Hello,

We supply observation systems to coastguards, border services and army units. Our customers need to watch a stretch of coast or border for a whole shift, from places with no runway. Please design a long-range, fixed-wing electric reconnaissance drone for our catalogue. We expect to sell 300 a year.

It must fly for 8 hours on one charge and work up to 100 km from its crew. One person throws it into the air, so it must weigh no more than 10 kg ready to fly. It lands on rough grass, and must be fit to fly again the same day with camera and propeller unharmed. Sink rates of 1.5 m/s at touchdown are normal.

The crew needs steady daylight and thermal pictures and the distance to what they are looking at. The camera should see all round, from the horizon to straight down.

The aircraft travels in an estate car. No packed piece may be longer than 2.1 m, and the assembled span may not exceed 3.6 m, because crews launch from small clearings. Two people should have it ready in ten minutes with ordinary hand keys, and they must be able to change the battery in the field. It will fly in light rain and stand in wet grass.

The propeller must never start because of one mistaken action, whether at the aircraft or at the ground station.

This is a middle-priced product. Endurance comes first, but we compete with dearer aircraft and the price has to show it. Materials, processes and suppliers are your choice.

Kind regards

# The design

**Eight hours decide the shape**

I start from energy. I plan on 8.0 kg and 125 W in cruise, so 8 hours take 1,000 Wh. Sixty 21700 cells hold 60 × 3.6 V × 5.5 Ah = 1,188 Wh and weigh 4.1 kg, half the aircraft. Fifty-four cells would save 0.4 kg but leave only 7 per cent in reserve, so I keep sixty, six in series and ten in parallel.

The wing has 0.71 m² and spans 3.20 m. At 14.5 m/s and 8 kg its induced drag is about 1.75 N. A handier 2.4 m wing would have 3.1 N, and at 60 per cent drive efficiency the difference costs about 33 W, a quarter of my budget.

I put the propeller on the nose and the tail on one boom. A pusher behind the pod would need two booms round its disc, and the disc would turn just behind the thrower's hand. With the motor in front, the battery can lie close to the wing's leading edge.

**Where the wing parts**

I size the structure for 10 kg at 3 g. Half the lift is then 147 N, acting by area 0.71 m from the centre. Two half-wings of 1.6 m would fit the car, but their joint would carry 105 N m. In a 15 mm square aluminium tube with 1.5 mm walls (332 mm³) that is 315 MPa, above the yield of 6061-T6. So the wing has three panels: a 1,020 mm centre and two outer panels of 1,090 mm. At their joints the moment is 44 N m and the same tube sees 132 MPa. It is bent by 2° for dihedral and stands 120 mm in each spar. A sprung latch catches a dowel and holds each panel on, without tools.

The centre spar is a 17 mm square carbon tube with a 15.2 mm bore. At the fuselage rails it carries 97 N m, or 330 MPa, which I want to prove by loading a wing. Two M5 screws and two 6 mm pegs hold the panel on aluminium rails. One peg sits in a slot, so the spacing of the pegs need not be exact.

The boom is a 30 × 28 mm carbon tube. Full elevator at 20 m/s gives about 16 N and turns the tail by 0.4°. A 20 mm tube with the same wall would turn by 1.4° and spoil the trim. The tube runs 167 mm into the pod, to a plywood frame, so the two boom screws only stop it from sliding and turning.

**Coming down on the belly**

Wheels would add drag for eight hours and catch in rough grass, so it lands on its belly. At 10 kg and 1.5 m/s the landing brings 11 J. Hollow foam skids ahead of and behind the camera take it. If they give 20 mm, the mean force is 560 N.

The camera hangs 181 mm below the thrust line and the skids reach only about 144 mm, so it has to go in. Lifting it straight up would need some 50 mm, and less than 30 mm is free under the battery. Instead its carrier swings 90° aft into the bay, and the head then lies more than 20 mm above the skids' ground line. The camera and carrier weigh about 0.4 kg on a 64 mm lever, or 0.25 N m, against 1 N m from the servo and link. At touchdown, 5.7 g on top of its weight makes that 1.7 N m. With the camera stowed, the link's leverage lets the servo hold 1.4 N m, or 2.1 N m at stall, so it should withstand that short blow; this is to be tested.

A fixed propeller of 490 mm would reach 100 mm below the skids. The blades therefore fold aft on 4 mm pivots, and two magnets in the yoke let the controller stop them level first.

**What the drives must do**

The motor drives the propeller directly. At 380 rpm/V and a 45 A limit it gives 9.55 / 380 × 45 = 1.1 N m. I estimate 38 N of thrust at the throw, nearly half the weight, still to be measured.

The tailplane moves as a whole. Its lift acts 13 mm behind the pivot, so it asks 0.2 N m of a servo that gives 0.8. An aileron needs at most 0.3 N m at 20 m/s and gets 0.6. The tail servos sit in the pod and work through carbon pushrods inside the boom, which keeps their weight forward.

The camera's pan and tilt motors, 0.05 and 0.03 N m, drive directly. The head is nearly balanced: the daylight camera's low place takes about 0.003 N m of tilt's torque. The rest only has to accelerate the head: at 0.15 kg and a 25 mm radius, tilt gets about 290 rad/s². Pan turns on two 6801 bearings and a slip ring, so it has no end. Tilt runs from 20° up to 100° down, which helps to keep the horizon in sight while the aircraft banks. Silicone dampers carry the camera.

Two separate 7.4 V supplies each feed one aileron and one tail surface, so a failed converter leaves some control. A latch set at the aircraft and a command from the ground must both be present before the motor turns.

With the main pack alone, a dead pack would take the controls with it, and the aircraft could come down on someone. So a sealed backup battery of 7.4 V and 0.7 Ah keeps flight servos and autopilot working for the glide down. From 1,000 m, at an estimated 0.8 m/s, that takes 21 minutes. At some 8 W it needs 2.8 of its 5.2 Wh. It weighs 55 g, which costs about 0.6 W in cruise. It can't stow the camera or stop the propeller level, so both may be lost in such a landing; the buyer must still be asked about that. The radio goes dead too, and the crew can't steer. The autopilot must therefore glide by itself to open ground set before the flight. Changeover and glide are to be tested.

The backup battery stands on the front floor. With the main pack out, it goes in through an opening in the battery deck, and its own switch is reached the same way. Left on after the main pack is unplugged, it would be flat in some 40 minutes, so after flying the pack comes out and the switch goes off. Unplugging the main pack still clears the motor latch, or the latch could be set when a fresh pack goes in.

**Making 300 a year**

Carbon laminate would give lighter skins, but it means laying up 1,200 pod and boom halves a year by hand, and it would screen the antenna inside. I form the skins from polycarbonate, 1.1 mm on the pod and 0.9 mm on the boom, split on the centre plane so that they leave the tool. Laser-cut plywood frames and decks slot together inside. They need no tooling and set their own positions.

Wing and tail surfaces are moulded foam, on carbon in the wing and tailplane, glass pins in the fin and an aluminium post in the rudder, with trailing edges 2.5 mm thick so that the foam fills. Small fittings with hollows and crossing bores are printed in PA12. Blades and root ribs are glass-filled nylon, moulded, because 600 of each repay a tool. The camera bay is moulded ABS with 0.6° of draft. The propeller yoke, motor mount and camera shaft are machined aluminium. Motors, servos, bearings, radio, autopilot and cameras are bought.

**Putting it together and getting into it**

The camera bay and its servo go into the rear floor first. The plywood skeleton follows, then the pod halves close round firewall and boom socket. Motor, controller, power board and tail servos go in through the hatch and wing opening, and come out the same way. The finished boom slides in, then tailplane, skids and camera follow. The camera comes off by four screws and one plug.

The main leads run from the pack through a 60 A fuse and the power board to the controller. Wing leads have slack, so the centre panel lifts clear before it is unplugged.

**Against the brief**

- Endurance, 8 h: not shown. At 8.0 kg and an estimated 125 W it uses 84 per cent of the pack. At 9 kg the extra induced drag takes some 11 W more, which makes it 92 per cent, and at 10 kg nothing is left; weight must come out, and it is to be flown.
- 100 km: out and back takes 3.8 h at 14.5 m/s. The radio link is to be tested.
- 10 kg: planned at 8.0 kg. Adding up pieces in these materials gives nearer 9 kg before cables, so the limit isn't shown to hold. The cables must be added up, and I must weigh the first one. The extra mass eats into the endurance reserve.
- Hand launch: to be tested. With a lift coefficient of 1.4 it stalls at 11.4 m/s at 8 kg and 12.7 m/s at 10 kg. That asks for a running throw and leaves cruise little margin. If the tests show no throw that fast, weight must come off or the wing must grow.
- Span 3.6 m: met, 3.20 m. Packed length 2.1 m: met, the fuselage is 1.83 m.
- Steady pictures and distance: to be tested. All round and straight down: met. Horizon: not shown all round. At the top of the head the daylight camera would miss it by 3 to 4° ahead and astern, where the skids stand in the way. So it sits at the bottom, beside the rangefinder. There its middle is 165 mm below the thrust line and the skids reach 144 mm, so it looks out 21 mm under them. The thermal camera sees the horizon too, though ahead the skid shades about a fifth of its lens. Only the infrared pointer stays above the skids' lower edge. All this takes the fuselage as level, but at a lift coefficient of 0.86 it cruises nose up, and the rear skid then shades more of the thermal lens astern. Ahead, every view passes through the propeller's disc. Cruise attitude and blade flicker must be worked out.
- Grass landing at 1.5 m/s: to be tested.
- Ten minutes with hand keys: to be tested.
- Battery change: possible, but the centre wing and the hatch must come off first. The long pack under the leading edge causes that. Whether it will do in the field stays open until the buyer answers.
- Light rain and wet grass: to be tested. Hatch and wing saddle are sealed and the floors drained, but the nose stays open for cooling air, and the bare plywood still needs varnish.
- No start from one mistake: met on paper. The latch is off at every power-up, and until it is set no command turns the motor. Once it is set, one wrong command from the ground would be enough. The ground station therefore asks for two separate actions, a switch held down and the start command, and the autopilot ignores either one alone. The crew still sets the latch last, just before the throw. It refuses to set while the throttle signal is up, or a start command sent too early would turn the propeller beside whoever sets it. The circuit is tested before the propeller goes on.
- Price: not costed.

One more weak spot is mine. I estimate the balance point at 34 per cent of the mean chord, where I would like 30. The pack must move about 20 mm forward, with its front stop, its shelf, the nose tray and the way of the battery leads redrawn.

design.py (build123d, millimetres) builds the pieces and their assembly, and ends with product, the parts list, where each made piece names the folder of its shop programs. Its other words: bodies: what moves as one, the first standing still; joins: how the copies of a body hold; joints: a tree, each at 0 in the pose drawn; stops: copies that meet at the end of a range; loops: pins that close a linkage; cables: drawn only; order: each copy with the way it comes from, and how far; show: about six seconds of the product at work; yearly: how many are made in a year; spec: the ratings, loads, sizes and flows of such a product; drives: what moves each axis; tools: tool points with their payload; balances: it walks, flies, swims or balances. Part 1 of 5:

FILE: design.py
"""Long-range fixed-wing reconnaissance drone: pod and boom, three-piece wing, stowing camera."""

import functools
import math
from bisect import bisect

from build123d import *


# Airframe pieces have their origin at the nose on the thrust line: x along the left wing, y aft, z up.
THRUST_LINE = 181.2  # above the underside of the camera
BOND = 0.1  # glue line
PLY, FLOOR_PLY = 3, 1.5

# Hull rows: station, half width, keel, top, height of the widest line, fullness above and below it
HULL = [
    (0, 27.5, -27.5, 27.5, 0, 2, 2), (3, 33, -37, 33, -1, 2.1, 2), (10, 41, -49, 39, -2, 2.3, 2),
    (25, 50, -66, 46, -5, 2.4, 2.1), (60, 58, -93, 57, -12, 2.5, 2.2), (120, 62, -120, 72, -17, 2.6, 2.3),
    (220, 63, -142, 88, -18, 2.7, 2.5), (320, 63, -149, 94, -18, 2.8, 2.8), (450, 63, -148, 94, -17, 2.8, 3.2),
    (570, 63, -141, 87, -15, 2.8, 3.2), (680, 63, -132, 69, -12, 2.7, 3), (760, 60, -118, 55, -9, 2.6, 2.8),
    (820, 53, -92, 48, -6, 2.6, 2.4), (880, 47, -67, 43, -3, 2.6, 2.1), (1000, 38, -45, 37, 0, 2.4, 2),
    (1200, 31, -29, 33, 2, 2.2, 2), (1450, 27, -21, 30, 4, 2.2, 2), (1620, 24, -16, 29, 6, 2.1, 2),
    (1700, 21, -11, 26, 6, 2, 2),
]
POD_WALL, BOOM_WALL = 1.1, 0.9
BOOM_JOINT, TAIL_END, SKIN_SEAM = 965, 1700, 0.08  # each skin stands back from its seam by half a glue line
SEAM_Z, SEAM_KINK, SEAM_SLOPE = -78, 300, 5.5  # the pads' seam is level aft of the kink and rises to the nose
COVER_Z = 45  # seam of hatch and wing saddle
HATCH_Y, SADDLE_Y, SADDLE_END, SADDLE_RAKE = 150, 335, 788, 50
HATCH_SLOPE, COVER_GAP, COVER_CORNER = 3.5, 0.6, 1.7
HATCH_SCREW_Y, HATCH_BOSS, TONGUE = 164, 5, (24, 8, 2)
BAY_UNDERSIDE = -111
FRONT_SKID_RAKE = 30  # of the front skid's rear face
REAR_SKID_FACE, REAR_SKID_STEP, REAR_SKID_TOP, REAR_SKID_END, PAD_EDGE = 567, -119, 623, 836, 3
SKID_KEYS, SKID_KEY_D, SKID_WALL = ((110, 225), (675, 750)), 24, 14  # the skids are hollow, so that they crush softly
TAIL_SKID = [(1500, 5, -23), (1530, 9, -23.5), (1580, 12, -23.5), (1640, 12, -22), (1680, 10, -18), (1696, 6, -15)]  # station, half width, keel
SKID_NOTCH = (707, 725, 13, 53.5)  # in the rear skid's upper edge: front, rear, depth, and x of its floor
DRAINS, DRAIN_D = {"front skid": 247, "bay pad": 372, "rear skid": 648}, 5
SEAL, SEAL_LIP, SEAL_SQUEEZE, HATCH_SEAL = 1, 2.5, 0.1, (2, 3, 0.3)  # hatch seal: length, depth, squeeze
SEAM_TAPE = (20, 0.2)  # laps the halves' seams from inside
SIDE_PLATE_AT, SIDE_PLATE = (537, -22), (140, 26, 1.2)
SIDE_PAD, SIDE_PAD_Y, RADIO_SCREWS = (64, 18, 5.5), -27, 50  # heat path to the radio
SIDE_VENT, SIDE_VENT_Y, BUTTON_Y, BUTTON_D = (8.4, 20), 47, 61, 8
POCKET_Y, POCKET_Z, POCKET_LENGTH, POCKET_HEIGHT = 980, -2, 74, 23  # boom screw pockets

# Inner structure
FIREWALL_Y, FIREWALL_DEPTH = 8, 13
NOSE_FRAME, KINK_FRAME, BAY_FRONT_FRAME, BAY_REAR_FRAME, TAIL_FRAME = HATCH_Y - PLY, SEAM_KINK, 382, 556, 800
DECK_Z, DECK_WIDTH, DECK_START, DECK_TAB = -32, 83, 120, 30
DECK_EARS, FRAME_TAB, LIMBER_R = (190, 235), 20, 5
TRAY_START, TRAY_END, TRAY_SCREWS, BAFFLE = 72, 164, (60, 159), (80, 34, 0.8)  # screws: apart, and station
AVIONICS_Z, AVIONICS_WIDTH, KEEL_X, KEEL_TABS, KEEL_TAB = -47, 96, 23.5, (619, 760), 12
CABLE_WAY_X, CABLE_WAY_Z, CABLE_WAY = 51, 4, (11, 40)
RAIL_X, RAIL, RAIL_TENON, SHOE_FOOT, FRAME_CROWN = 50, 10, 4, 20, COVER_Z - 3
BATTERY_STOP, SHELF_Z, SHELF_WALL, LEAD_SLOT = (36, 18, 6), 34.2, 2, (18, 9)
BOOM_TUBE_Z, BOOM_TUBE_D, BOOM_TUBE_BORE, BOOM_TUBE_START, BOOM_TUBE_END = 5, 30, 28, TAIL_FRAME - 2, 1510
BOOM_SCREW_X, BOOM_SCREW_ANGLE, BOOM_SEAT_D, BOOM_SOCKET, BOOM_COLLAR = 31, 8, BOOM_TUBE_D + 0.3, 24, 10
GUIDE_STATIONS, GUIDE_ROD, PUSHROD_D = (1130, 1330), (2, 10.5, 386), 5  # rod: diameter, height over the tube's axis, length

# Wing: its pieces have z = 0 in the plane through the leading edge and the hinge line
WING_Z, WING_LE, WING_CHORD = 62, 364, 260
CENTRE_HALF, OUTER_SPAN, DIHEDRAL, PANEL_GAP = 510, 1090, 2, 0.8
WING_THICKNESS, TRAILING_DROP = 0.11, 0.027
TRAILING_EDGE = 2.5  # as thin as moulded foam fills
FOIL = [(1, 1, 0, 1), (0.2, -0.6, 0.88, 0.6), (-0.2, 0.2, 0.89, 0.2)]  # upper poles: share of the chord, of its square, of the thickness, of the edge
WING_SKIN = 3.5
# Root blend rows: x, leading edge, trailing edge, thickness, extra depth below, extra drop of the trailing edge
WING_ROOT = [(0, 340, 715, 34, 0, 4), (40, 341, 708, 34, 0, 4), (55, 345, 688, 34, 1, 4), (65, 351, 659, 32, 1, 2),
             (80, 357, 638, 30, 0, 1), (100, 362, 627, 29, 0, 0), (130, WING_LE, WING_LE + WING_CHORD, WING_CHORD * WING_THICKNESS, 0, 0)]
# Outer panel rows: distance from the joint, leading edge, trailing edge
WING_OUTER = [(0, WING_LE, WING_LE + WING_CHORD), (250, 371, 619), (490, 389, 611), (690, 412, 601), (890, 437, 592), (1030, 459, 585), (OUTER_SPAN, 488, 574)]
RECEIVER_POCKET = ((575, 12), (715, -9), 48)  # front and rear end of its ceiling, and width
HINGE_Y, HINGE_SWEEP, HINGE_GAP, HINGE_BEVEL = 565, 1.25, 1, 12
AILERON_START, AILERON_SPAN, AILERON_END_GAP = 21, 920, 1.5
HINGE_STRIP = (900, 20, 0.1)
AILERON_TUBE_AT, AILERON_TUBE = (13, -1.2), (5, 4, 760)  # takes the horn's torque along the aileron
AILERON_GRIPS = (10, 750)  # slits where the mould holds the tube
SPAR_Y, SPAR_Z, SPAR, SPAR_BORE, OUTER_SPAR = 450, 4, 17, 15.2, 440
TIP_SPAR, TIP_SPAR_Z, TIP_SPAR_LENGTH, TIP_SPAR_SWEEP = 8, 2, 620, 3
SPLICE, SPLICE_COLLAR = 100, 12  # the tip spar stands this far in the outer spar, in two collars
JOINER, JOINER_WALL, JOINER_REACH, JOINER_BEND_R, JOINER_NOSE = 15, 1.5, 120, 120, (8, 16)  # nose: length and taper
WEB, CENTRE_WEBS, OUTER_WEBS, OUTER_ROOM_END = 6, (170, 280, 390), (130, 440, 560, 680), 790
HARNESS_Y, HARNESS_DROP, PLUG = 480, 538, (14, 8)
JOINT_RIB, RIB_RIM, DOWEL_Y, DOWEL_D, DOWEL_REACH, DOWEL_BLOCK = PLY, 2.7, 525, 5, 24, (22, 12, 9)
LATCH_X, LATCH, LATCH_ARM, LATCH_EYE_T, LATCH_BUTTON_D = 11, (16, 14, 13), (6, 17, 2.5), 3, 6.4
LATCH_EYE_SLOT = 0.6  # the eye is longer at the top, so that it stays clear of the dowel with the button on its stop
ROOT_RIB_Y, ROOT_RIB_SEAT, WING_SCREW_Y, WING_SCREW_WELL, WING_PEG_Y, PEG_D, PEG_SLOT = (395, 540), 14, 428, 12, 520, 6, 7.3
PITOT_X, PITOT_REACH = 500, 70
AILERON_LINK_X, AILERON_SERVO_AT, HORN_BALL, HORN_T = 294, (-46, 1), (4, -18), 2.5  # from the hinge line's inner end
SERVO_COVER, SERVO_COVER_DROP, SERVO_COVER_SHIFT, SERVO_POSTS = (47, 58, 0.8), 8.4, -15.5, (39, 49)

# Tail
FIN = [(20, 1460, 1694), (150, 1495, 1685), (250, 1523, 1676), (272, 1530, 1660), (284, 1545, 1615)]  # height, leading edge, trailing edge
TAIL_THICKNESS = 0.09
RUDDER_Y, RUDDER_FOOT, RUDDER_HEAD, RUDDER_GAP, RUDDER_ROD_D = 1622, 58, 256, 1, 4
RUDDER_TANGS, RUDDER_TANG, POST_FLAT, POST_CHAMFER = (80, 145, 210), (2, 30), (1.5, 7), 0.8  # flat: off the axis, and length
FIN_PINS, FIN_PIN_D, FIN_PIN_FOOT = ((1530, 150), (1580, 250)), 6, -14  # station and top; of glass, which the antenna sees through
FIN_CABLE_Y = 1555
TAILPLANE_HALF, TAILPLANE_ROOT, TAILPLANE_TIP = 280, (-40, 122), (13, 78)  # leading and trailing edge, aft of the pivot
ELEVATOR_AT, TAILPLANE_TRIM = (0, 1692, 3), 2
TAILPLANE_NOTCH, TAILPLANE_SCREWS, TAILPLANE_SPAR = (48, 16), (28, 88), (40, 4, 400)  # spar: place, diameter, length
SADDLE_WIDTH, SADDLE_SEAT, SADDLE_PAD = 20, 3, (36, 12, 4)  # pad: width in front and behind, thickness
ELEVATOR_HORN, TILLER, TILLER_T, TILLER_HUB = 12, 11, 5, 5.5
TAIL_SERVO_X, TAIL_SERVO_Y, PUSHROD_Z, TAIL_MOUNT_SCREWS = 17.5, 772, 4, 30
TAIL_NUT, TAIL_NUT_FLANGE = (7, 6.2), (12, 1)
TAIL_FITTING_Y, FITTING_WALL = 1470, 1.2

# Servo 30 x 10 x 35 and its M2 ball links
SERVO, SERVO_AXIS, SERVO_LUG = (30, 10, 35), -10, 2
SERVO_HOLES = ((-18.5, -6), (18.5, -6), (0, -38.5))
ARM_FACE, ARM_T, LONG_ARM, SHORT_ARM = 4.5, 2.5, 22, 11
BALL_D, BALL_FOOT, BALL_TOP, EYE_REACH = 5, 2.5, 2, 18
TAPPING_PILOT = 1.7
BUSH, BUSH_FLANGE = (4, 5.5, 4), (9.5, 0.75)

# Propeller and motor
PROPELLER_R, PROPELLER_POSE, BLADE_EDGE, BLADE_CAMBER = 245, 14, 0.8, 0.03
PIVOT_R, PIVOT_Y, BLADE_ROOT, BLADE_HEEL = 36, -6, 8, 5  # blade roots 8 wide on plain 4 mm shoulders
PARK_R, PARK_MAGNET, PARK_SENSOR = 21.5, (3, 2), (4, 7)  # the controller stops the yoke level, where its magnets meet the sensor
# Blade rows: radius, chord, thickness, how far the section stands ahead of the pivot, its angle for a pitch of 305
BLADE = [(44, 6.5, 4.5, 0, 0), (50, 12, 4.5, 0, 0), (64, 20, 4.4, 1.5, 19), (85, 28, 4.2, 4.5, 29), (120, 35, 3.8, 5, 22), (160, 34, 3.2, 4, 17), (200, 27, 2.5, 3, 13.5),
         (230, 18, 1.8, 2, 12), (PROPELLER_R, 9, 1.3, 2, 11)]
YOKE_WIDTH, YOKE_HUB_D, HUB_NUT = 16, 22, (19, 7)
INLET_D, INLET_HUB_D, INLET_VANES, INLET_SCREWS = 51, 25, 9, 40
MOUNT_D, MOUNT_T, MOUNT_BOSS = 58, 4, (33, 1.5)
MOTOR_D, MOTOR_LENGTH, MOTOR_SHAFT, MOTOR_FLAT, MOTOR_HOLES = 43, 50, 6, 2.5, 25  # a flat on the shaft, and four M3 on a 25 circle

# Camera
CAMERA_Y, CAMERA_Z, PAN_POSE, TILT_POSE = 440, -148, 38, 12
STOW_Z, STOW_LEVER, STOW_SERVO_AT, STOW_ARM_POSE = -84, (14.5, 2.5), (412, -47.5), 58
BAY_HALF, BAY_ROOF, BAY_WALL, DRAFT = 49, -38, 1.2, 0.6
BAY_RIB, BAY_RIB_PITCH = (1.1, 7), 4.5  # thickness and depth; a pair crosses the roof at each end of the stow servo
BAY_RIB_CORNER, BAY_RIB_ROOT = 1, 0.6  # radii where ribs meet each other, and where they meet the liner
CARRIER_HALF, CARRIER_T, CARRIER_TOP, CARRIER_LENGTH, CARRIER_FOOT = 33, 2, 15, 54, (40, 6)
CAMERA_PLATE, CAMERA_SCREWS, DAMPER = (54, 2), 45, (11, 8, 3.4)  # damper: diameter, height, thread; four M3 on a 45 square
YOKE_INNER, YOKE_OUTER, YOKE_WEB, YOKE_DEPTH, BRIDGE_Z, BRIDGE_T = 26.5, 33, 30, 25, 35, 5
HEAD_PROFILE = [(-21, 26), (-9, 32), (13, 31), (28, 18)]  # upper half, seen along the tilt axis
HEAD_HALF, HEAD_FLAT, HEAD_SIDE, HEAD_BALL, HEAD_WALL, HEAD_SPLIT = 26, 19, 0.76, 34.5, 1.6, -14
WINDOWS = {"thermal": (8, -1, 20), "daylight": (-6.5, -17.5, 13), "rangefinder": (6, -18, 10), "pointer": (10, 16, 8)}  # x, z, diameter
SENSORS = {"thermal": (19, 11), "daylight": (12, 22), "rangefinder": (10, 22), "pointer": (8, 16)}  # side and length of the body
HEAD_SCREWS = ((0, 23), (15, -17), (-16, -12))
TRUNNION_D, TRUNNION_SEAT, TRUNNION_END, TRUNNION_SCREWS, TILT_BEARING, TILT_MOTOR = 7, (6, 4), 17.7, 14, (11, 3), (25, 20, 4.5)
TILT_RANGE, TILT_PIN, TILT_PIN_R = (-20, 100), (2, 6), 8  # a pin in each yoke arm runs in an arc in the head
PAN_SHAFT, PAN_BORE, PAN_FLANGE, PAN_FLANGE_SCREWS = 12, 8.5, (26, 3), 19
PAN_BEARING, PAN_BEARING_Z, PAN_MOTOR, PAN_MOTOR_Z = (21, 5), 4.5, (32, 20, 6), 16.2  # heights above the yoke
PAN_SHIM, PAN_SPRING, PAN_SPRING_SHEET, PAN_GROOVE = 0.5, (15.6, 0.9), (12.8, 0.2), (11.5, 1.1)  # the bearings are preloaded back to back; groove for a circlip DIN 471 12 x 1
PAN_HEIGHT, PAN_RIM, PAN_RIM_SCREWS = 27, (44, 3), 38.5

# Battery, 6S10P of 21700 cells
CELL_D, CELL_LENGTH, CELL_PITCH, CELL_ROWS, CELL_COLUMNS = 21.2, 70, 22.4, 15, 4
CELL_BUTTON, CELL_RING = (10, 0.3), (20.8, 12, 0.25)  # the positive button stands proud of the rim, which a fish-paper ring covers
BATTERY_Y, HOLDER_T, BUS_T, WRAP_T, PACK_CORNER = 348, 4, 0.2, 0.5, 10
BUS_RIM, WELD_SLIT, SENSE_X, SENSE_PAD, SENSE_LINK = 8, (12, 1.5), 36.75, 3.5, (4, 0.8)  # each sense tab is necked as a fuse
STRAP_STATIONS, STRAP, HANDLE_Y, HANDLE = (265, 495), (20, 2), 358, (20, 1, 4.2)

# Boards and units
STANDOFF = 6
POWER_BOARD, POWER_BOARD_Y, POWER_BOARD_HOLES = (80, 80), 115, (70, 70)
SIGNAL_BOARD, SIGNAL_BOARD_Y, SIGNAL_BOARD_HOLES = (88, 48), 590, (78, 38)
AUTOPILOT_Y, AUTOPILOT_HOLES = 648, (56, 34)
COMPUTER_Y, COMPUTER_HOLES = 706, (62, 36)
CONTROLLER_Z, CONTROLLER_HOLES, CONTROLLER_FOOT = 30, 72, 4
RADIO, GIMBAL_CONTROLLER, RECEIVER, ANTENNA = (70, 28, 12), (30, 26, 6), (44, 14), (14, 110, 1)
PROTECTION, PROTECTION_Y, POD_ANTENNA_AT, COUPLER_AT, RECEIVER_Y = (60, 56, 10), 225, (41, 752), (34, 780), 650
FUSE, COUPLER, OUTLET_AT, OUTLET_WIDTH = (12, 7, 41), (8, 16, 8), (14, 222), 15.6
BACKUP, BACKUP_Y = (34, 36, 25), 258  # stands behind the skid's key, and passes the battery deck's first opening
CAMERA_PLUG, BAY_SOCKET_AT, BAY_SOCKET_D = (10, 5, 2.5), (-35, -63), 10
BOARD_T, BOARD_CORNER = 1.6, 3
POWER_PLUGS, POLE, SOLDER_HOLE = {"battery": (22, 31), "motor": (22, -31), "harness": (4, 34)}, 3.6, 3
SIGNAL_PLUGS = {"harness": (-14, -17), "throttle": (-29, -19), "camera": (6, -17), "radio": (25, -19), "tail": (-37, 0), "arming": (40, 0),
                "wing": (-21, 18), "autopilot": (3.5, 19), "computer": (25, 19)}


# ---------------------------------------------------------------- outer forms

def between(rows, at, warp=float):
    """The row at any place, on curves that pass through the given rows and never overshoot them."""
    keys = [warp(r[0]) for r in rows]
    rates = [[(v - u) / (q - p) for u, v in zip(a[1:], b[1:])] for a, b, p, q in zip(rows, rows[1:], keys, keys[1:])]
    slopes = [rates[0], *([2 * p * q / (p + q) if p * q > 0 else 0 for p, q in zip(a, b)] for a, b in zip(rates, rates[1:])), rates[-1]]
    k = min(max(bisect(keys, warp(at)) - 1, 0), len(rows) - 2)
    h = keys[k + 1] - keys[k]
    t = (warp(at) - keys[k]) / h
    return [(1 + 2 * t) * (1 - t) ** 2 * a + t * (1 - t) ** 2 * h * p + t * t * (3 - 2 * t) * b + t * t * (t - 1) * h * q
            for a, b, p, q in zip(rows[k][1:], rows[k + 1][1:], slopes[k], slopes[k + 1])]


def steps(start, end, count):
    return [start + (end - start) * k / count for k in range(count + 1)]


def nose_warp(y):
    """Spreads the stations of the blunt nose."""
    return math.sqrt(y + 4)


@functools.cache
def hull_row(y):
    return between(HULL, y, nose_warp)


def hull_point(y, angle, inset=0):
    """A point of the hull's section; angle runs from -90 at the keel to 90 at the top, and inset is square to the skin."""
    if inset:
        point = hull_point(y, angle)
        normal = (hull_point(y, angle + 1) - hull_point(y, angle - 1)).cross(hull_point(y + 0.5, angle) - hull_point(y - 0.5, angle)).normalized()
        inward = Vector(normal.X, 0, normal.Z)
        return point + inward * (inset / inward.length ** 2)
    half, keel, top, widest, above, below = hull_row(y)
    sin, cos = math.sin(math.radians(angle)), math.cos(math.radians(angle))
    high, power = (top - widest, above) if sin > 0 else (widest - keel, below)
    reach = (abs(sin) ** power + abs(cos) ** power) ** (-1 / power)
    return Vector(half * reach * cos, y, widest + high * reach * sin)


def hull_half_width(y, z, inset):
    low, high = -90, 90
    for _ in range(20):
        low, high = ((low + high) / 2, high) if hull_point(y, (low + high) / 2, inset).Z < z else (low, (low + high) / 2)
    return hull_point(y, low, inset).X


def hull_section(y, inset, skirt):
    points = [hull_point(y, a, inset) for a in range(-90, 91, 10)]
    ways = [Vector(points[1].X, 0, 0), Vector(-points[-2].X, 0, 0)]
    side = Edge.make_spline(points, ways, parameters=list(range(19)), scale=False)
    if skirt is None:
        return Wire([side, side.mirror(Plane.YZ)])
    back = [points[-1], *([points[-1] + (-skirt, 0, skirt / 8), points[0] - (skirt, 0, skirt / 8)] if skirt else []), points[0]]
    return Wire([side, *(Edge.make_line(a, b) for a, b in zip(back, back[1:]))])


@functools.cache
def hull(start, end, inset=0, skirt=None):
    """The hull between two stations. With a skirt it is the left half only, carried that far past the centre plane."""
    stations = [start]
    while stations[-1] < end or len(stations) < 6:
        stations.append(stations[-1] + min(2 + stations[-1] / 8, 18, (end - start) / 5))
    stretch = (end - start) / (stations[-1] - start)
    return Solid.make_loft([hull_section(start + (y - start) * stretch, inset, skirt) for y in stations])


def block(x0, x1, y0, y1, z0, z1):
    return Solid.make_box(x1 - x0, y1 - y0, z1 - z0, Plane((x0, y0, z0)))


def rod(d, start, end):
    way = Vector(end) - Vector(start)
    return Solid.make_cylinder(d / 2, way.length, Plane(start, z_dir=way))


def across(outline, x0=-100, x1=100):
    """A side view, as (y, z) corners, carried across the aircraft."""
    return Solid.extrude(Face(Wire.make_polygon([(x0, y, z) for y, z in outline])), (x1 - x0, 0, 0))


def across_sketch(sketch, x0=-100, x1=100):
    return Solid.extrude(sketch.face().moved(Pos(x0, 0, 0)), (x1 - x0, 0, 0))


def seam_z(y):
    return SEAM_Z + max(SEAM_KINK - y, 0) * math.tan(math.radians(SEAM_SLOPE))


def under_seam(lift=0):
    """All that lies below the pads' seam."""
    return across([(-10, seam_z(-10) + lift), (SEAM_KINK, SEAM_Z + lift), (BOOM_JOINT, SEAM_Z + lift), (BOOM_JOINT, -200), (-10, -200)])


HATCH_PLACE = Pos(0, SADDLE_Y, COVER_Z) * Rot(-HATCH_SLOPE, 0, 0)
HATCH_LENGTH = (SADDLE_Y - HATCH_Y) / math.cos(math.radians(HATCH_SLOPE))


def spot(place, x=0, y=0, z=0):
    return (place * Pos(x, y, z)).position


def saddle_end(z):
    return SADDLE_END + (z - COVER_Z) * math.tan(math.radians(SADDLE_RAKE))


def cover_outline(corner=COVER_CORNER):
    """The side view of the opening that hatch and wing saddle close."""
    front = [spot(HATCH_PLACE, 0, -HATCH_LENGTH, z) for z in (55, 0)]
    with BuildSketch(Plane.YZ) as outline:
        Polygon(*((p.Y, p.Z) for p in front), (SADDLE_Y, COVER_Z), (SADDLE_END, COVER_Z), (saddle_end(front[0].Z), front[0].Z), align=None)
        fillet(outline.vertices().sort_by(Axis.X)[0], corner)
        fillet(outline.vertices().sort_by(Axis.X)[-2], 6.5)
    return outline.sketch


def pocket_outline():
    """The side view of a boom screw's pocket."""
    with BuildSketch(Plane.YZ) as outline:
        with Locations((POCKET_Y + POCKET_LENGTH / 2, POCKET_Z)):
            Rectangle(POCKET_LENGTH, POCKET_HEIGHT)
        fillet(outline.vertices().group_by(Axis.X)[-1], POCKET_HEIGHT / 2 - 0.5)
        fillet(outline.vertices().group_by(Axis.X)[0], 3.5)
    return outline.sketch


def foil(lead, trail, thickness, hinge=None, belly=0, droop=0, blunt=TRAILING_EDGE):
    """The poles (y, z) of a section, from the trailing edge over the top and round the nose. With a hinge station it is cambered, and its mean line passes z = 0 there."""
    chord, poles = trail - lead, []
    for share, square, full, edge in FOIL + [(s, q, -h, -e) for s, q, h, e in FOIL[::-1]]:
        mean = TRAILING_DROP * (share * (hinge - lead) - square * chord) / (trail - hinge) * chord if hinge else 0
        poles.append((lead + share * chord, mean - droop * square - 2 * belly * (share - square) + full * thickness + edge * blunt / 2))
    return poles


def foil_at(y, side, *row):
    """The height of a section's upper (1) or lower (-1) side at station y."""
    t = (1 - side * math.sqrt((y - row[0]) / (row[1] - row[0]))) / 2
    return sum(z * math.comb(5, k) * t ** k * (1 - t) ** (5 - k) for k, (_, z) in enumerate(foil(*row)))


def foil_section(spot, *row):
    """A closed section; spot turns its (y, z) into a point in space."""
    poles = [spot(y, z) for y, z in foil(*row)]
    return Wire([Edge.make_bezier(*poles), Edge.make_line(poles[-1], poles[0])])


def room_section(x, wall, lead, trail, thickness, hinge):
    """What a section leaves inside its skins, between a solid nose and a solid hinge spar."""
    stations = [lead + (trail - lead) * r * r for r in steps(0.27, math.sqrt((hinge - lead) / (trail - lead) - 0.06), 4)]
    upper, lower = ([Vector(x, y, foil_at(y, side, lead, trail, thickness, hinge) - side * wall) for y in stations[::side]] for side in (1, -1))
    upper_edge, lower_edge = (Edge.make_spline(points, parameters=list(range(5))) for points in (upper, lower))
    return Wire([upper_edge, Edge.make_line(upper[-1], lower[0]), lower_edge, Edge.make_line(lower[-1], upper[0])])


def hinge_y(x):
    return HINGE_Y - (x - AILERON_START) * math.tan(math.radians(HINGE_SWEEP))


def outer_row(x):
    lead, trail = between(WING_OUTER, x)
    return lead, trail, (trail - lead) * WING_THICKNESS, hinge_y(x)


CENTRE_ROW = (WING_LE, WING_LE + WING_CHORD, WING_CHORD * WING_THICKNESS, HINGE_Y)


@functools.cache
def centre_wing_form():
    """Constant section, root blends and the saddle that closes the top of the pod."""
    blend = WING_ROOT[-1][0]
    stations = [*range(10, blend + 30, 10), 165, 185, 215, 255, 315, 400, CENTRE_HALF]
    rows = [(x, between(WING_ROOT, min(abs(x), blend))) for x in (*(-x for x in stations[::-1]), 0, *stations)]
    wing = Solid.make_loft([foil_section(lambda y, z: Vector(x, y, z + WING_Z), *row[:3], HINGE_Y, *row[3:]) for x, row in rows])
    front, foot = spot(HATCH_PLACE, 0, 0, 55), COVER_Z + COVER_GAP
    saddle = hull(SADDLE_Y - 10, SADDLE_END + 22) & across([(SADDLE_Y, foot), *((saddle_end(z) - 2 * COVER_GAP, z) for z in (foot, front.Z)), (front.Y, front.Z)])
    return (wing + saddle).moved(Pos(0, 0, -WING_Z))


@functools.cache
def outer_wing_form():
    stations = [OUTER_SPAN * math.sin(math.radians(a)) for a in steps(0, 80, 20)]
    return Solid.make_loft([foil_section(lambda y, z: Vector(x, y, z), *outer_row(x)) for x in (s * OUTER_SPAN / stations[-1] for s in stations)])


def fin_row(z):
    lead, trail = between(FIN, z)
    return lead, trail, (trail - lead) * TAIL_THICKNESS


@functools.cache
def fin_form():
    foot, top = FIN[0][0], FIN[-1][0]
    heights = [foot + (top - foot) * math.sin(math.radians(a)) / math.sin(math.radians(84)) for a in steps(0, 84, 18)]
    return Solid.make_loft([foil_section(lambda y, x: Vector(x, y, z), *fin_row(z)) for z in heights])


def tailplane_form():
    rows = ((-TAILPLANE_HALF, TAILPLANE_TIP), (0, TAILPLANE_ROOT), (TAILPLANE_HALF, TAILPLANE_TIP))
    return Solid.make_loft([foil_section(lambda y, z: Vector(x, y, z), lead, trail, (trail - lead) * TAIL_THICKNESS) for x, (lead, trail) in rows], ruled=True)


def head_form(wall=0):
    """The camera head: a faceted drum with the corners rounded off."""
    profile = HEAD_PROFILE + [(y, -z) for y, z in HEAD_PROFILE[::-1]]
    size = 1 - wall / HEAD_PROFILE[-1][0]
    rows = ((wall - HEAD_HALF, HEAD_SIDE), (wall / 2 - HEAD_FLAT, 1), (HEAD_FLAT - wall / 2, 1), (HEAD_HALF - wall, HEAD_SIDE))
    drum = Solid.make_loft([Wire.make_polygon([(x, y * f * size, z * f * size) for y, z in profile]) for x, f in rows], ruled=True)
    return drum & Solid.make_sphere(HEAD_BALL - wall, Plane.YZ)


# ---------------------------------------------------------------- places that several pieces share

LOW, HIGH = (Align.CENTER, Align.CENTER, Align.MIN), (Align.CENTER, Align.CENTER, Align.MAX)


def pointing(origin, z_dir, x_dir=None):
    return Plane(origin, x_dir=x_dir, z_dir=z_dir).location


def mirrored(place):
    """The same place on the right side, for a piece that is symmetric about its own XZ plane."""
    plane, flip = Plane(place), lambda v: Vector(-v.X, v.Y, v.Z)
    return pointing(flip(plane.origin), flip(plane.z_dir), flip(plane.x_dir))


def both(place):
    return [place, mirrored(place)]


def bore(place, d, z0, z1):
    return rod(d, spot(place, z=z0), spot(place, z=z1))


TOP_LINE = hull_point(HATCH_SCREW_Y + 1, 90) - hull_point(HATCH_SCREW_Y - 1, 90)
HATCH_SCREW = pointing(hull_point(HATCH_SCREW_Y, 90), Vector(1, 0, 0).cross(TOP_LINE), (1, 0, 0))
BOOM_SCREWS = both(Pos(BOOM_SCREW_X, POCKET_Y - 0.7, POCKET_Z) * Rot(0, 0, -BOOM_SCREW_ANGLE) * pointing((0, 0, 0), (0, 1, 0), (1, 0, 0)))
SIDE_PLATE_PLACE = pointing((max(r[1] for r in HULL) + BOND, *SIDE_PLATE_AT), (1, 0, 0), (0, 1, 0))
NOSE = pointing((0, 0, 0), (0, -1, 0), (1, 0, 0))  # z forward along the shaft
FIN_HOLES = [*((y, FIN_PIN_D + 0.4) for y, _ in FIN_PINS), (FIN_CABLE_Y, 5), (RUDDER_Y, RUDDER_ROD_D + 1)]
PIVOT_HEAD_X, PIVOT_HOLE = 19.8, 9  # the tailplane's pivot screw stands proud of the tail cone
PIVOT_SHOULDER, PIVOT_NECK, PIVOT_SEAT_D, PIVOT_NUT_HOLE = 35, 1.5, BUSH[0] + 0.02, 7.5  # its nut lies in the right side
PIVOT_END = PIVOT_HEAD_X - PIVOT_SHOULDER


def inlet_screws():
    return [(INLET_SCREWS / 2 * math.cos(math.radians(a)), INLET_SCREWS / 2 * math.sin(math.radians(a))) for a in (90, 210, 330)]


# ---------------------------------------------------------------- pod and boom skins

def pod_tool(skirt):
    """The inside of a pod half."""
    return hull(-1, BOOM_JOINT + 4, POD_WALL, skirt)


def boom_tool(skirt):
    return hull(BOOM_JOINT - 4, TAIL_END + 4, BOOM_WALL, skirt)


@functools.cache
def pod_half():
    with BuildPart() as half:
        add(hull(0, BOOM_JOINT, 0, 0))
        add(block(SKIN_SEAM, 100, -1, BOOM_JOINT - SKIN_SEAM, -200, 200), mode=Mode.INTERSECT)
        add([under_seam(), across_sketch(cover_outline())], mode=Mode.SUBTRACT)
        add(pod_tool(2), mode=Mode.SUBTRACT)
    return half.part


def side_window():
    with BuildSketch(Plane(SIDE_PLATE_PLACE)) as window:
        with Locations((SIDE_PAD_Y, 0)):
            RectangleRounded(SIDE_PAD[0] + 1, SIDE_PAD[1] + 1, 3.5)
        with Locations((BUTTON_Y, 0)):
            Circle(BUTTON_D / 2 + 0.5)
        with Locations((SIDE_VENT_Y, 0)):
            Circle(SIDE_VENT[0] / 2 - 0.6)
    return window.sketch


def make_left_pod_half():
    with BuildPart() as half:
        add(pod_half())
        extrude(side_window(), 5, both=True, mode=Mode.SUBTRACT)
    return half.part


def make_right_pod_half():
    return mirror(pod_half(), Plane.YZ)


@functools.cache
def boom_half():
    with BuildPart() as half:
        add(hull(BOOM_JOINT, TAIL_END, 0, 0))
        add(block(SKIN_SEAM, 100, BOOM_JOINT + SKIN_SEAM, TAIL_END + 1, -200, 200), mode=Mode.INTERSECT)
        add(across_sketch(pocket_outline()), mode=Mode.SUBTRACT)
        add([rod(d, (0, y, 15), (0, y, 40)) for y, d in FIN_HOLES], mode=Mode.SUBTRACT)
        add(boom_tool(2), mode=Mode.SUBTRACT)
    return half.part


def make_left_boom_half():
    with BuildPart() as half:
        add(boom_half())
        add(rod(PIVOT_HOLE, Vector(ELEVATOR_AT), Vector(ELEVATOR_AT) + (30, 0, 0)), mode=Mode.SUBTRACT)
    return half.part


TILLER_Z = PUSHROD_Z - BALL_FOOT - TILLER_T / 2


def make_right_boom_half():
    with BuildPart() as half:
        add(mirror(boom_half(), Plane.YZ, mode=Mode.PRIVATE))
        add(rod(4, (0, RUDDER_Y, TILLER_Z), (-30, RUDDER_Y, TILLER_Z)), mode=Mode.SUBTRACT)  # key hole for the tiller's set screw
        add(rod(PIVOT_NUT_HOLE, Vector(ELEVATOR_AT), Vector(ELEVATOR_AT) - (30, 0, 0)), mode=Mode.SUBTRACT)
    return half.part


def seam_tape(start, end, wall, side):
    """Lies inside the top (1) or the keel (-1) seam."""
    with BuildPart() as tape:
        add(hull(start, end, wall + BOND))
        add(block(-SEAM_TAPE[0] / 2, SEAM_TAPE[0] / 2, start - 1, end + 1, *sorted((0, 200 * side))), mode=Mode.INTERSECT)
        add(hull(start - 1, end + 1, wall + BOND + SEAM_TAPE[1]), mode=Mode.SUBTRACT)
    return tape.part


def cover_seal():
    """An EPDM angle round the opening: one leg inside the skin, the other in the gap under hatch and saddle."""
    gap, span = COVER_GAP + SEAL_SQUEEZE, (HATCH_Y - 6, SADDLE_END + 16)
    front, foot = [spot(HATCH_PLACE, 0, gap - HATCH_LENGTH, z) for z in (70, gap)], COVER_Z + gap
    covers = across([*((p.Y, p.Z) for p in front), (SADDLE_Y, foot), *((saddle_end(z) - 2 * gap, z) for z in (foot, front[0].Z))])
    with BuildPart() as seal:
        add(hull(*span, POD_WALL + BOND) & across_sketch(offset(cover_outline(), SEAL_LIP, mode=Mode.PRIVATE)))
        add(block(-70, 70, span[0], HATCH_Y + BOND, 0, 100), mode=Mode.SUBTRACT)
        add(hull(*span, 3 * BOND) & across_sketch(cover_outline()))
        add([covers, hull(span[0] - 2, span[1] + 2, POD_WALL + BOND + SEAL)], mode=Mode.SUBTRACT)
    return seal.part


def hatch_tool():
    """The inside of the hatch, in the hatch's own plane."""
    return hull(HATCH_Y - 12, SADDLE_Y + 12, POD_WALL).moved(HATCH_PLACE.inverse())


def make_hatch():
    with BuildPart() as hatch:
        add(hull(HATCH_Y - 10, SADDLE_Y + 10).moved(HATCH_PLACE.inverse()))
        add(block(-70, 70, COVER_GAP - HATCH_LENGTH, -COVER_GAP, COVER_GAP, 70), mode=Mode.INTERSECT)
        add(bore(HATCH_PLACE.inverse() * HATCH_SCREW, 3.4, -5, 5), mode=Mode.SUBTRACT)
        add(hatch_tool(), mode=Mode.SUBTRACT)
    return hatch.part


def under_hatch(wall=0):
    return hull(HATCH_Y - 10 - wall, SADDLE_Y + 10 + wall, POD_WALL + BOND + wall)


def make_hatch_boss():
    """Bonded under the latch screw's head."""
    with BuildPart() as boss:
        add([bore(HATCH_SCREW, 13, -HATCH_BOSS, 0), bore(HATCH_SCREW, 20, 1 - HATCH_BOSS, 0)])
        add(under_hatch(), mode=Mode.INTERSECT)
        add(bore(HATCH_SCREW, 3.4, -10, 5), mode=Mode.SUBTRACT)
    return boss.part


def make_hatch_bow():
    """Stiffens the hatch's rear edge; its tongue goes under the wing saddle."""
    web, tongue_top = SADDLE_Y - 4, COVER_Z + COVER_GAP - BOND
    with BuildPart() as bow:
        add(block(-70, 70, web - 8, web + 2, COVER_Z + 2, 100))
        add(under_hatch(2), mode=Mode.SUBTRACT)
        add(block(-70, 70, web, web + 2, COVER_Z + 2, 100))
        add(under_hatch(), mode=Mode.INTERSECT)
        add([block(-TONGUE[0] / 2, TONGUE[0] / 2, web, SADDLE_Y + TONGUE[1], tongue_top - TONGUE[2], tongue_top), block(-TONGUE[0] / 2, TONGUE[0] / 2, web, web + 2, tongue_top, tongue_top + 4)])
        with BuildSketch(Plane.XZ.offset(-web - 3)):
            with Locations((0, COVER_Z + 24)):
                SlotOverall(70, 28)
        extrude(amount=4, mode=Mode.SUBTRACT)
    return bow.part


def hatch_seal():
    """Under the hatch's rear edge; it presses on the wing saddle."""
    with BuildPart() as seal:
        add(block(-70, 70, -HATCH_SEAL[0], HATCH_SEAL[2], 2 * COVER_GAP, 70).moved(HATCH_PLACE))
        add(under_hatch(), mode=Mode.INTERSECT)
        add(under_hatch(HATCH_SEAL[1]), mode=Mode.SUBTRACT)
    return seal.part


def make_hatch_catch():
    seat = spot(HATCH_SCREW, z=-HATCH_BOSS)
    with BuildPart() as catch:
        add(across([(HATCH_Y, seat.Z - 22), (seat.Y + 7, seat.Z - 7), (seat.Y + 7, seat.Z + 5), (HATCH_Y, seat.Z + 5)], -6, 6))
        split(bisect_by=Plane(HATCH_SCREW).offset(-HATCH_BOSS), keep=Keep.BOTTOM)
        add(bore(HATCH_SCREW, 4, -HATCH_BOSS - 7, 0), mode=Mode.SUBTRACT)
    return catch.part


def side_vent_outline(gap=0):
    with BuildSketch() as outline:
        with Locations((SIDE_VENT_Y, 0)):
            RectangleRounded(SIDE_VENT[0] - 2 * gap, SIDE_VENT[1] - 2 * gap, 3.5 - gap)
    return outline.sketch


def make_side_plate():
    """The radio's heat sink: a plate on the skin, with a pad that reaches through it."""
    with BuildPart() as plate:
        with BuildSketch():
            RectangleRounded(*SIDE_PLATE[:2], 6)
        extrude(amount=SIDE_PLATE[2])
        with BuildSketch():
            with Locations((SIDE_PAD_Y, 0)):
                RectangleRounded(*SIDE_PAD[:2], 3)
        extrude(amount=-SIDE_PAD[2])
        with Locations((BUTTON_Y, 0)):
            Cylinder(BUTTON_D / 2, 10, mode=Mode.SUBTRACT)
        extrude(side_vent_outline(), SIDE_PLATE[2], mode=Mode.SUBTRACT)
        with Locations(Pos(SIDE_PAD_Y, 0, -SIDE_PAD[2])):
            with GridLocations(RADIO_SCREWS, 0, 2, 1):
                Cylinder(1, 5.2, align=LOW, mode=Mode.SUBTRACT)
    return plate.part


# ---------------------------------------------------------------- belly pads

def front_skid_outline():
    heel = (SEAM_KINK - 70 / math.tan(math.radians(FRONT_SKID_RAKE)), BAY_UNDERSIDE - 70)
    return [(0, seam_z(0)), (SEAM_KINK, SEAM_Z), (SEAM_KINK, BAY_UNDERSIDE), heel, (0, heel[1])]


def skid_keys(stations):
    """Pillars in a skid's hollow, whose tops key into the floor."""
    return [Solid.make_cone(SKID_KEY_D / 2 + 3, SKID_KEY_D / 2, 80, Plane((0, y, seam_z(y) - 77))) & under_seam(FLOOR_PLY) & hull(y - 20, y + 20, SKID_WALL / 2) for y in stations]


def skid_hollow(front, rear):
    """Its ends, given as (y, z) corners from the top down, lean for the mould."""
    return hull(front[0][0] - 2, rear[0][0] + 2, SKID_WALL) & across([*front, *rear[::-1]])


def drain(pad):
    return rod(DRAIN_D, (0, DRAINS[pad], -160), (0, DRAINS[pad], SEAM_Z + 1))


def moulded_front_skid():
    with BuildPart() as skid:
        add(hull(0, SEAM_KINK + 10))
        add(across(front_skid_outline()), mode=Mode.INTERSECT)
        lean = [(y - SKID_WALL - 2, z + 4) for y, z in front_skid_outline()[2:4]]
        add(skid_hollow([(50, -45), (60, lean[1][1])], [(SEAM_KINK - SKID_WALL, -45), *lean]), mode=Mode.SUBTRACT)
        add(skid_keys(SKID_KEYS[0]))
    return skid.part


def make_front_skid():
    with BuildPart() as skid:
        add(moulded_front_skid())
        add(drain("front skid"), mode=Mode.SUBTRACT)
    return skid.part


def bay_pad_outline():
    front, rear = SEAM_KINK + COVER_GAP, REAR_SKID_FACE - 4
    return [(front, SEAM_Z), (REAR_SKID_TOP - 1, SEAM_Z), (REAR_SKID_TOP - 1, SEAM_Z - PAD_EDGE), (REAR_SKID_FACE - 1, REAR_SKID_STEP), (rear, REAR_SKID_STEP), (rear, BAY_UNDERSIDE), (front, BAY_UNDERSIDE)]


def bay_outline(gap=0):
    with BuildSketch() as outline:
        with Locations((0, (BAY_FRONT_FRAME + PLY + BAY_REAR_FRAME) / 2)):
            RectangleRounded(2 * (BAY_HALF + gap), BAY_REAR_FRAME - BAY_FRONT_FRAME - PLY + 2 * gap, 6 + gap)
    return outline.sketch


BAY_FLARE = (SEAM_Z - BAY_UNDERSIDE) * math.tan(math.radians(DRAFT))  # the liner's mouth is wider than its seat in the floor


def make_bay_pad():
    with BuildPart() as pad:
        add(hull(SEAM_KINK - 10, REAR_SKID_TOP + 10))
        add(across(bay_pad_outline()), mode=Mode.INTERSECT)
        extrude(bay_outline(BAY_FLARE + BOND), -200, mode=Mode.SUBTRACT)
        add(drain("bay pad"), mode=Mode.SUBTRACT)
    return pad.part


def rear_skid_outline():
    return [(REAR_SKID_FACE, REAR_SKID_STEP), (REAR_SKID_TOP, SEAM_Z - PAD_EDGE), (REAR_SKID_TOP, SEAM_Z), (REAR_SKID_END, SEAM_Z), (REAR_SKID_END, -170), (REAR_SKID_FACE, -170)]


def skid_notches():
    front, rear, depth, x = SKID_NOTCH
    notch = across([(front, SEAM_Z + 1), (rear, SEAM_Z + 1), (front + 2, SEAM_Z - depth), (front + 0.5, SEAM_Z - depth)], x, 70)
    return [notch, notch.mirror(Plane.YZ)]


def moulded_rear_skid():
    with BuildPart() as skid:
        add(hull(REAR_SKID_FACE - 10, REAR_SKID_END + 10))
        add(across(rear_skid_outline()), mode=Mode.INTERSECT)
        add(skid_hollow([(REAR_SKID_TOP + SKID_WALL, -70), (REAR_SKID_TOP + SKID_WALL + 4, -150)], [(790, -70), (786, -150)]), mode=Mode.SUBTRACT)
        add(skid_keys(SKID_KEYS[1]))
        add(skid_notches(), mode=Mode.SUBTRACT)
    return skid.part


def make_rear_skid():
    with BuildPart() as skid:
        add(moulded_rear_skid())
        add(drain("rear skid"), mode=Mode.SUBTRACT)
    return skid.part


def make_tail_skid():
    sections = []
    for y in steps(TAIL_SKID[0][0], TAIL_SKID[-1][0], 12):
        half, keel = between(TAIL_SKID, y)
        sections.append(Wire([Edge.make_bezier((-half, y, keel + 14), (-half, y, keel - 4.7), (half, y, keel - 4.7), (half, y, keel + 14)), Edge.make_line((half, y, keel + 14), (-half, y, keel + 14))]))
    with BuildPart() as skid:
        add(Solid.make_loft(sections))
        add(hull(TAIL_SKID[0][0] - 10, TAIL_END, -2 * BOND), mode=Mode.SUBTRACT)
    return skid.part


# ---------------------------------------------------------------- frames, floors and decks

def frame_outline(station, top=100):
    """The inside of the skin at a frame, from the floor up."""
    points = [min((hull_point(y, a, POD_WALL + BOND) for y in (station, station + PLY)), key=lambda p: math.hypot(p.X, p.Z)) for a in range(-90, 270, 10)]
    foot = seam_z(station) + FLOOR_PLY
    with BuildSketch() as outline:
        with BuildLine():
            Spline([(p.X, p.Z) for p in points], periodic=True)
        make_face()
        with Locations((0, foot)):
            Rectangle(200, top - foot, align=(Align.CENTER, Align.MIN), mode=Mode.INTERSECT)
    return outline.sketch


def opening(x, z0, z1, width, corner=0):
    """A hole in a frame, for use inside its sketch."""
    with BuildSketch(mode=Mode.PRIVATE) as hole:
        with Locations((x, (z0 + z1) / 2)):
            RectangleRounded(width, z1 - z0, corner) if corner else Rectangle(width, z1 - z0)
    return hole.sketch


def frame(station, top, openings):
    """A tab keys it into the floor, and water passes its lower corners."""
    foot = seam_z(station) + FLOOR_PLY
    with BuildPart() as plate:
        with BuildSketch():
            add([frame_outline(station, top), opening(0, foot - FLOOR_PLY + 3 * BOND, foot + 1, FRAME_TAB)])
            add(openings, mode=Mode.SUBTRACT)
            with Locations([(side * hull_half_width(station, foot, POD_WALL), foot) for side in (1, -1)]):
                Circle(LIMBER_R, mode=Mode.SUBTRACT)
        extrude(amount=PLY)
    return plate.part


def cable_ways():
    return [opening(side * CABLE_WAY_X, CABLE_WAY_Z - CABLE_WAY[1] / 2, CABLE_WAY_Z + CABLE_WAY[1] / 2, CABLE_WAY[0], 4) for side in (1, -1)]


def rail_mortises():
    return [opening(side * RAIL_X, COVER_Z - RAIL - BOND, COVER_Z - RAIL + RAIL_TENON + BOND, RAIL + 2 * BOND) for side in (1, -1)]


def battery_notch():
    return opening(0, DECK_Z - PLY, 100, DECK_WIDTH + 1.6)


def mortise(deck_z):
    return opening(0, deck_z - PLY - BOND, deck_z + BOND, DECK_TAB + 2 * BOND)


def make_nose_frame():
    """Tray and motor come out through its opening."""
    screws = [opening(side * CONTROLLER_HOLES / 2, CONTROLLER_Z - 1.7, CONTROLLER_Z + 1.7, 3.4, 1.69) for side in (1, -1)]
    return frame(NOSE_FRAME, 100, [opening(0, DECK_Z - PLY, -20, DECK_WIDTH + 2 * BOND), opening(0, -26, 12, 106, 8), opening(0, -56, -43, 80, 6), opening(0, 0, 48, MOUNT_D + 2, 6), *screws])


def make_battery_frame():
    return frame(KINK_FRAME, FRAME_CROWN, [battery_notch(), *cable_ways(), *(opening(x, -68, -45, 42, 8) for x in (-26, 26))])


def make_bay_front_frame():
    return frame(BAY_FRONT_FRAME, FRAME_CROWN, [battery_notch(), *cable_ways(), *rail_mortises(), *(opening(x, -68, -45, 42, 8) for x in (-26, 26))])


def make_bay_rear_frame():
    return frame(BAY_REAR_FRAME, FRAME_CROWN, [mortise(DECK_Z), mortise(AVIONICS_Z), *cable_ways(), *rail_mortises(), opening(0, -22, 32, 72, 10), opening(0, -69, -57, 86, 5)])


def make_tail_frame():
    """Holds the front end of the boom tube."""
    with BuildSketch() as seat:
        with Locations((0, BOOM_TUBE_Z)):
            Circle(BOOM_SEAT_D / 2)
    return frame(TAIL_FRAME, 100, [mortise(AVIONICS_Z), seat.sketch, *(opening(x, -38, 18, 18, 8) for x in (-33, 33))])


def floor_outline(start, end, stretch=1):
    """The inside of the skin along the pads' seam, measured from the kink."""
    stations = [start + (end - start) * (1 - math.cos(math.pi * k / 24)) / 2 for k in range(25)]
    side = [(hull_half_width(y, seam_z(y), POD_WALL + 2 * BOND), (y - SEAM_KINK) * stretch) for y in stations]
    with BuildSketch() as outline:
        with BuildLine():
            left, right = Spline(side), Spline([(-x, y) for x, y in side])
            Line(left @ 0, right @ 0)
            Line(left @ 1, right @ 1)
        make_face()
    return outline.sketch


def make_front_floor():
    stretch = 1 / math.cos(math.radians(SEAM_SLOPE))
    with BuildPart() as floor:
        with BuildSketch():
            add(floor_outline(FIREWALL_Y + FIREWALL_DEPTH + 1, SEAM_KINK - 0.3, stretch))
            with Locations([(0, (y - SEAM_KINK) * stretch) for y in SKID_KEYS[0]]):
                Circle(SKID_KEY_D / 2 + 0.5, mode=Mode.SUBTRACT)
            with Locations((0, (NOSE_FRAME + PLY / 2 - SEAM_KINK) * stretch)):
                Rectangle(FRAME_TAB + 2 * BOND, PLY + 6 * BOND, mode=Mode.SUBTRACT)
        extrude(amount=FLOOR_PLY)
    return floor.part

def make_rear_floor():
    with BuildPart() as floor:
        with BuildSketch():
            add(floor_outline(SEAM_KINK, 842))
            add(Pos(0, -SEAM_KINK) * bay_outline(BOND), mode=Mode.SUBTRACT)
            with Locations([(0, y - SEAM_KINK) for y in SKID_KEYS[1]]):
                Circle(SKID_KEY_D / 2 + 0.5, mode=Mode.SUBTRACT)
            with Locations((0, REAR_SKID_TOP - 0.5 - SEAM_KINK)):  # drains into the gap between the pads
                SlotOverall(20, 3, mode=Mode.SUBTRACT)
            with Locations((0, DRAINS["bay pad"] - SEAM_KINK)):
                Circle(DRAIN_D / 2, mode=Mode.SUBTRACT)
            with Locations([(0, y + PLY / 2 - SEAM_KINK) for y in (KINK_FRAME, BAY_FRONT_FRAME, BAY_REAR_FRAME, TAIL_FRAME)]):
                Rectangle(FRAME_TAB + 2 * BOND, PLY + 2 * BOND, mode=Mode.SUBTRACT)
        extrude(amount=FLOOR_PLY)
    return floor.part


PACK_WIDTH = (CELL_COLUMNS - 1) * CELL_PITCH * math.cos(math.radians(30)) + 24
PACK_LENGTH = (CELL_ROWS - 0.5) * CELL_PITCH + 24
STOP_REACH = PACK_LENGTH / 2 + WRAP_T + 0.5
STOP_STATIONS = [BATTERY_Y + way * (STOP_REACH + BATTERY_STOP[1] / 2) for way in (-1, 1)]
TRAY_SPOTS, TAIL_MOUNT_SPOTS = [(side * TRAY_SCREWS[0] / 2, TRAY_SCREWS[1]) for side in (1, -1)], [(0, TAIL_SERVO_Y + way * TAIL_MOUNT_SCREWS / 2) for way in (1, -1)]
SHELF_SLOT_AT = (OUTLET_AT[0], (HATCH_Y + BATTERY_Y - STOP_REACH) / 2)


def skin_to_skin(front, rear, *heights):
    """The plan of a level plate that is bonded to both skins."""
    side = [(min(hull_half_width(y, z, POD_WALL + 2 * BOND) for z in heights), y) for y in (front, rear)]
    with BuildSketch(mode=Mode.PRIVATE) as plan:
        Polygon(*side, *((-x, y) for x, y in side[::-1]), align=None)
    return plan.sketch


def make_battery_deck():
    """Its ears take the pack's push on landing into the skins."""
    with BuildPart() as deck:
        with BuildSketch():
            add([opening(0, DECK_START, BAY_REAR_FRAME, DECK_WIDTH), opening(0, BAY_REAR_FRAME, BAY_REAR_FRAME + PLY, DECK_TAB), skin_to_skin(*DECK_EARS, DECK_Z - PLY, DECK_Z)])
            with Locations(TRAY_SPOTS):
                Circle(1.7, mode=Mode.SUBTRACT)
            with Locations([(0, y) for y in (222, 342, 422, STRAP_STATIONS[1])]):  # the rear strap is threaded by way of the last
                RectangleRounded(46, 44, 12, mode=Mode.SUBTRACT)
        extrude(amount=PLY)
    return deck.part


def make_battery_stop():
    with BuildPart() as stop:
        with BuildSketch():
            RectangleRounded(*BATTERY_STOP[:2], 2)
        extrude(amount=BATTERY_STOP[2])
    return stop.part


def make_battery_shelf():
    """Stops the pack at its upper holder and hands its push to the skins; the battery plug passes through its slot, and the tray's screws through its holes."""
    rear, top = BATTERY_Y - STOP_REACH, SHELF_Z + BATTERY_STOP[2]
    with BuildPart() as shelf:
        add(hull(HATCH_Y - 5, rear + 5, POD_WALL + BOND))
        add(block(-70, 70, HATCH_Y, rear, SHELF_Z, top), mode=Mode.INTERSECT)
        add(hull(HATCH_Y - 7, rear + 7, POD_WALL + BOND + SHELF_WALL) & block(-70, 70, HATCH_Y + SHELF_WALL, rear - SHELF_WALL, SHELF_Z + SHELF_WALL, top + 1), mode=Mode.SUBTRACT)
        with BuildSketch(Plane.XY.offset(SHELF_Z)):
            with Locations(SHELF_SLOT_AT):
                RectangleRounded(*LEAD_SLOT, 2)
            with Locations(TRAY_SPOTS):
                Circle(3.5)
        extrude(amount=BATTERY_STOP[2], mode=Mode.SUBTRACT)
    return shelf.part


def make_nut_keeper():
    """Bonded under a deck, it keeps a lock nut from turning."""
    with BuildPart() as keeper:
        with BuildSketch():
            RectangleRounded(16, 16, 3)
            RegularPolygon(2.75 + BOND, 6, major_radius=False, mode=Mode.SUBTRACT)
        extrude(amount=PLY)
    return keeper.part


def make_nose_tray():
    """Carries the power board, and comes out through the hatch; its notch centres it on the front battery stop."""
    with BuildPart() as tray:
        with BuildSketch():
            add(opening(0, TRAY_START, TRAY_END, DECK_WIDTH - 2, 3))
            add([opening(0, STOP_STATIONS[0] - BATTERY_STOP[1] / 2 - 0.5, TRAY_END + 1, BATTERY_STOP[0] + 1), opening(0, TRAY_START + 12, POWER_BOARD_Y + 25, 50, 10)], mode=Mode.SUBTRACT)
            with Locations(TRAY_SPOTS):
                Circle(1.7, mode=Mode.SUBTRACT)
        extrude(amount=PLY)
    return tray.part


def make_spray_baffle():
    """Keeps rain from the inlet off the power board."""
    with BuildPart() as baffle:
        with BuildSketch():
            add(opening(0, 0, BAFFLE[1], BAFFLE[0], 2))
        extrude(amount=BAFFLE[2])
    return baffle.part


def make_avionics_deck():
    with BuildPart() as deck:
        with BuildSketch():
            add([opening(0, BAY_REAR_FRAME + PLY, TAIL_FRAME, AVIONICS_WIDTH, 3), opening(0, BAY_REAR_FRAME, TAIL_FRAME + PLY, DECK_TAB)])
            with Locations([(0, y) for y in (SIGNAL_BOARD_Y, AUTOPILOT_Y, COMPUTER_Y)]):
                RectangleRounded(40, 40, 10, mode=Mode.SUBTRACT)
            with Locations((0, AUTOPILOT_Y)):
                with GridLocations(*AUTOPILOT_HOLES, 2, 2):
                    Circle(1.7, mode=Mode.SUBTRACT)
            with Locations(TAIL_MOUNT_SPOTS):
                Circle(1.7, mode=Mode.SUBTRACT)
            with Locations([(side * KEEL_X, y) for side in (1, -1) for y in KEEL_TABS]):
                Rectangle(PLY + 2 * BOND, KEEL_TAB + 2 * BOND, mode=Mode.SUBTRACT)
            with Locations((POD_ANTENNA_AT[0] + 0.6, POD_ANTENNA_AT[1])):  # the antenna is bonded to the slot's inner side
                Rectangle(ANTENNA[2] + 2 * (0.6 + BOND), ANTENNA[0] + 4 * BOND, mode=Mode.SUBTRACT)
        extrude(amount=PLY)
    return deck.part


def make_deck_keel():
    """Makes a beam of avionics deck and floor, so that the tail servos stand stiff."""
    front, foot, top = BAY_REAR_FRAME + PLY, SEAM_Z + FLOOR_PLY, AVIONICS_Z - PLY
    with BuildPart() as keel:
        with BuildSketch():
            add([opening((front + TAIL_FRAME) / 2, foot, top, TAIL_FRAME - front), *(opening(y, top, AVIONICS_Z - 2 * BOND, KEEL_TAB) for y in KEEL_TABS)])
            with Locations([(y, (foot + top) / 2) for y in steps(front + 22, TAIL_FRAME - 52, 6)]):
                Circle(8, mode=Mode.SUBTRACT)
            with Locations((REAR_SKID_TOP, foot)):
                Circle(3, mode=Mode.SUBTRACT)
        extrude(amount=PLY / 2, both=True)
    return keel.part


RAIL_SLOTS, PEG_LEAD = ((393, 416), (440, 470), (478, 508), (532, 548)), 0.5


def peg_seat(length):
    with BuildSketch() as seat:
        with Locations((0, WING_PEG_Y)):
            SlotOverall(length, PEG_D + BOND) if length else Circle((PEG_D + BOND) / 2)
    return seat.sketch


def wing_rail(slot):
    """The wing's hardpoint; z = 0 is its seat."""
    with BuildPart() as rail:
        add([block(-RAIL / 2, RAIL / 2, BAY_FRONT_FRAME + PLY, BAY_REAR_FRAME, -RAIL, 0), block(-RAIL / 2, RAIL / 2, BAY_FRONT_FRAME, BAY_REAR_FRAME + PLY, -RAIL, RAIL_TENON - RAIL)])
        with BuildSketch():
            for start, end in RAIL_SLOTS:
                with Locations((0, (start + end) / 2)):
                    SlotOverall(end - start, RAIL - 4, rotation=90)
            with Locations((0, WING_SCREW_Y)):
                Circle(2.5)
            add(peg_seat(slot))
        extrude(amount=-RAIL, mode=Mode.SUBTRACT)
        chamfer([edge for edge in rail.edges().group_by(Axis.Z)[-1] if abs(edge.center().Y - WING_PEG_Y) < PEG_D], PEG_LEAD)
    return rail.part


def make_left_wing_rail():
    return wing_rail(0)


def make_right_wing_rail():
    """Its peg sits in a slot across, which takes up the pegs' pitch."""
    return wing_rail(PEG_SLOT)


@functools.cache
def make_left_rail_shoe():
    """Bonds a wing rail to the skin along its whole length."""
    front, rear, seat = BAY_FRONT_FRAME + PLY + BOND, BAY_REAR_FRAME - BOND, COVER_Z - RAIL - BOND
    with BuildPart() as shoe:
        add(hull(front - 5, rear + 5, POD_WALL + BOND))
        add(block(RAIL_X, 70, front, rear, SHOE_FOOT, FRAME_CROWN), mode=Mode.INTERSECT)
        add(hull(front - 7, rear + 7, POD_WALL + BOND + FITTING_WALL) & block(0, 70, front - 1, rear + 1, 0, seat - FITTING_WALL), mode=Mode.SUBTRACT)
        add(block(0, RAIL_X + RAIL / 2 + BOND, front - 1, rear + 1, seat, COVER_Z), mode=Mode.SUBTRACT)
    return shoe.part
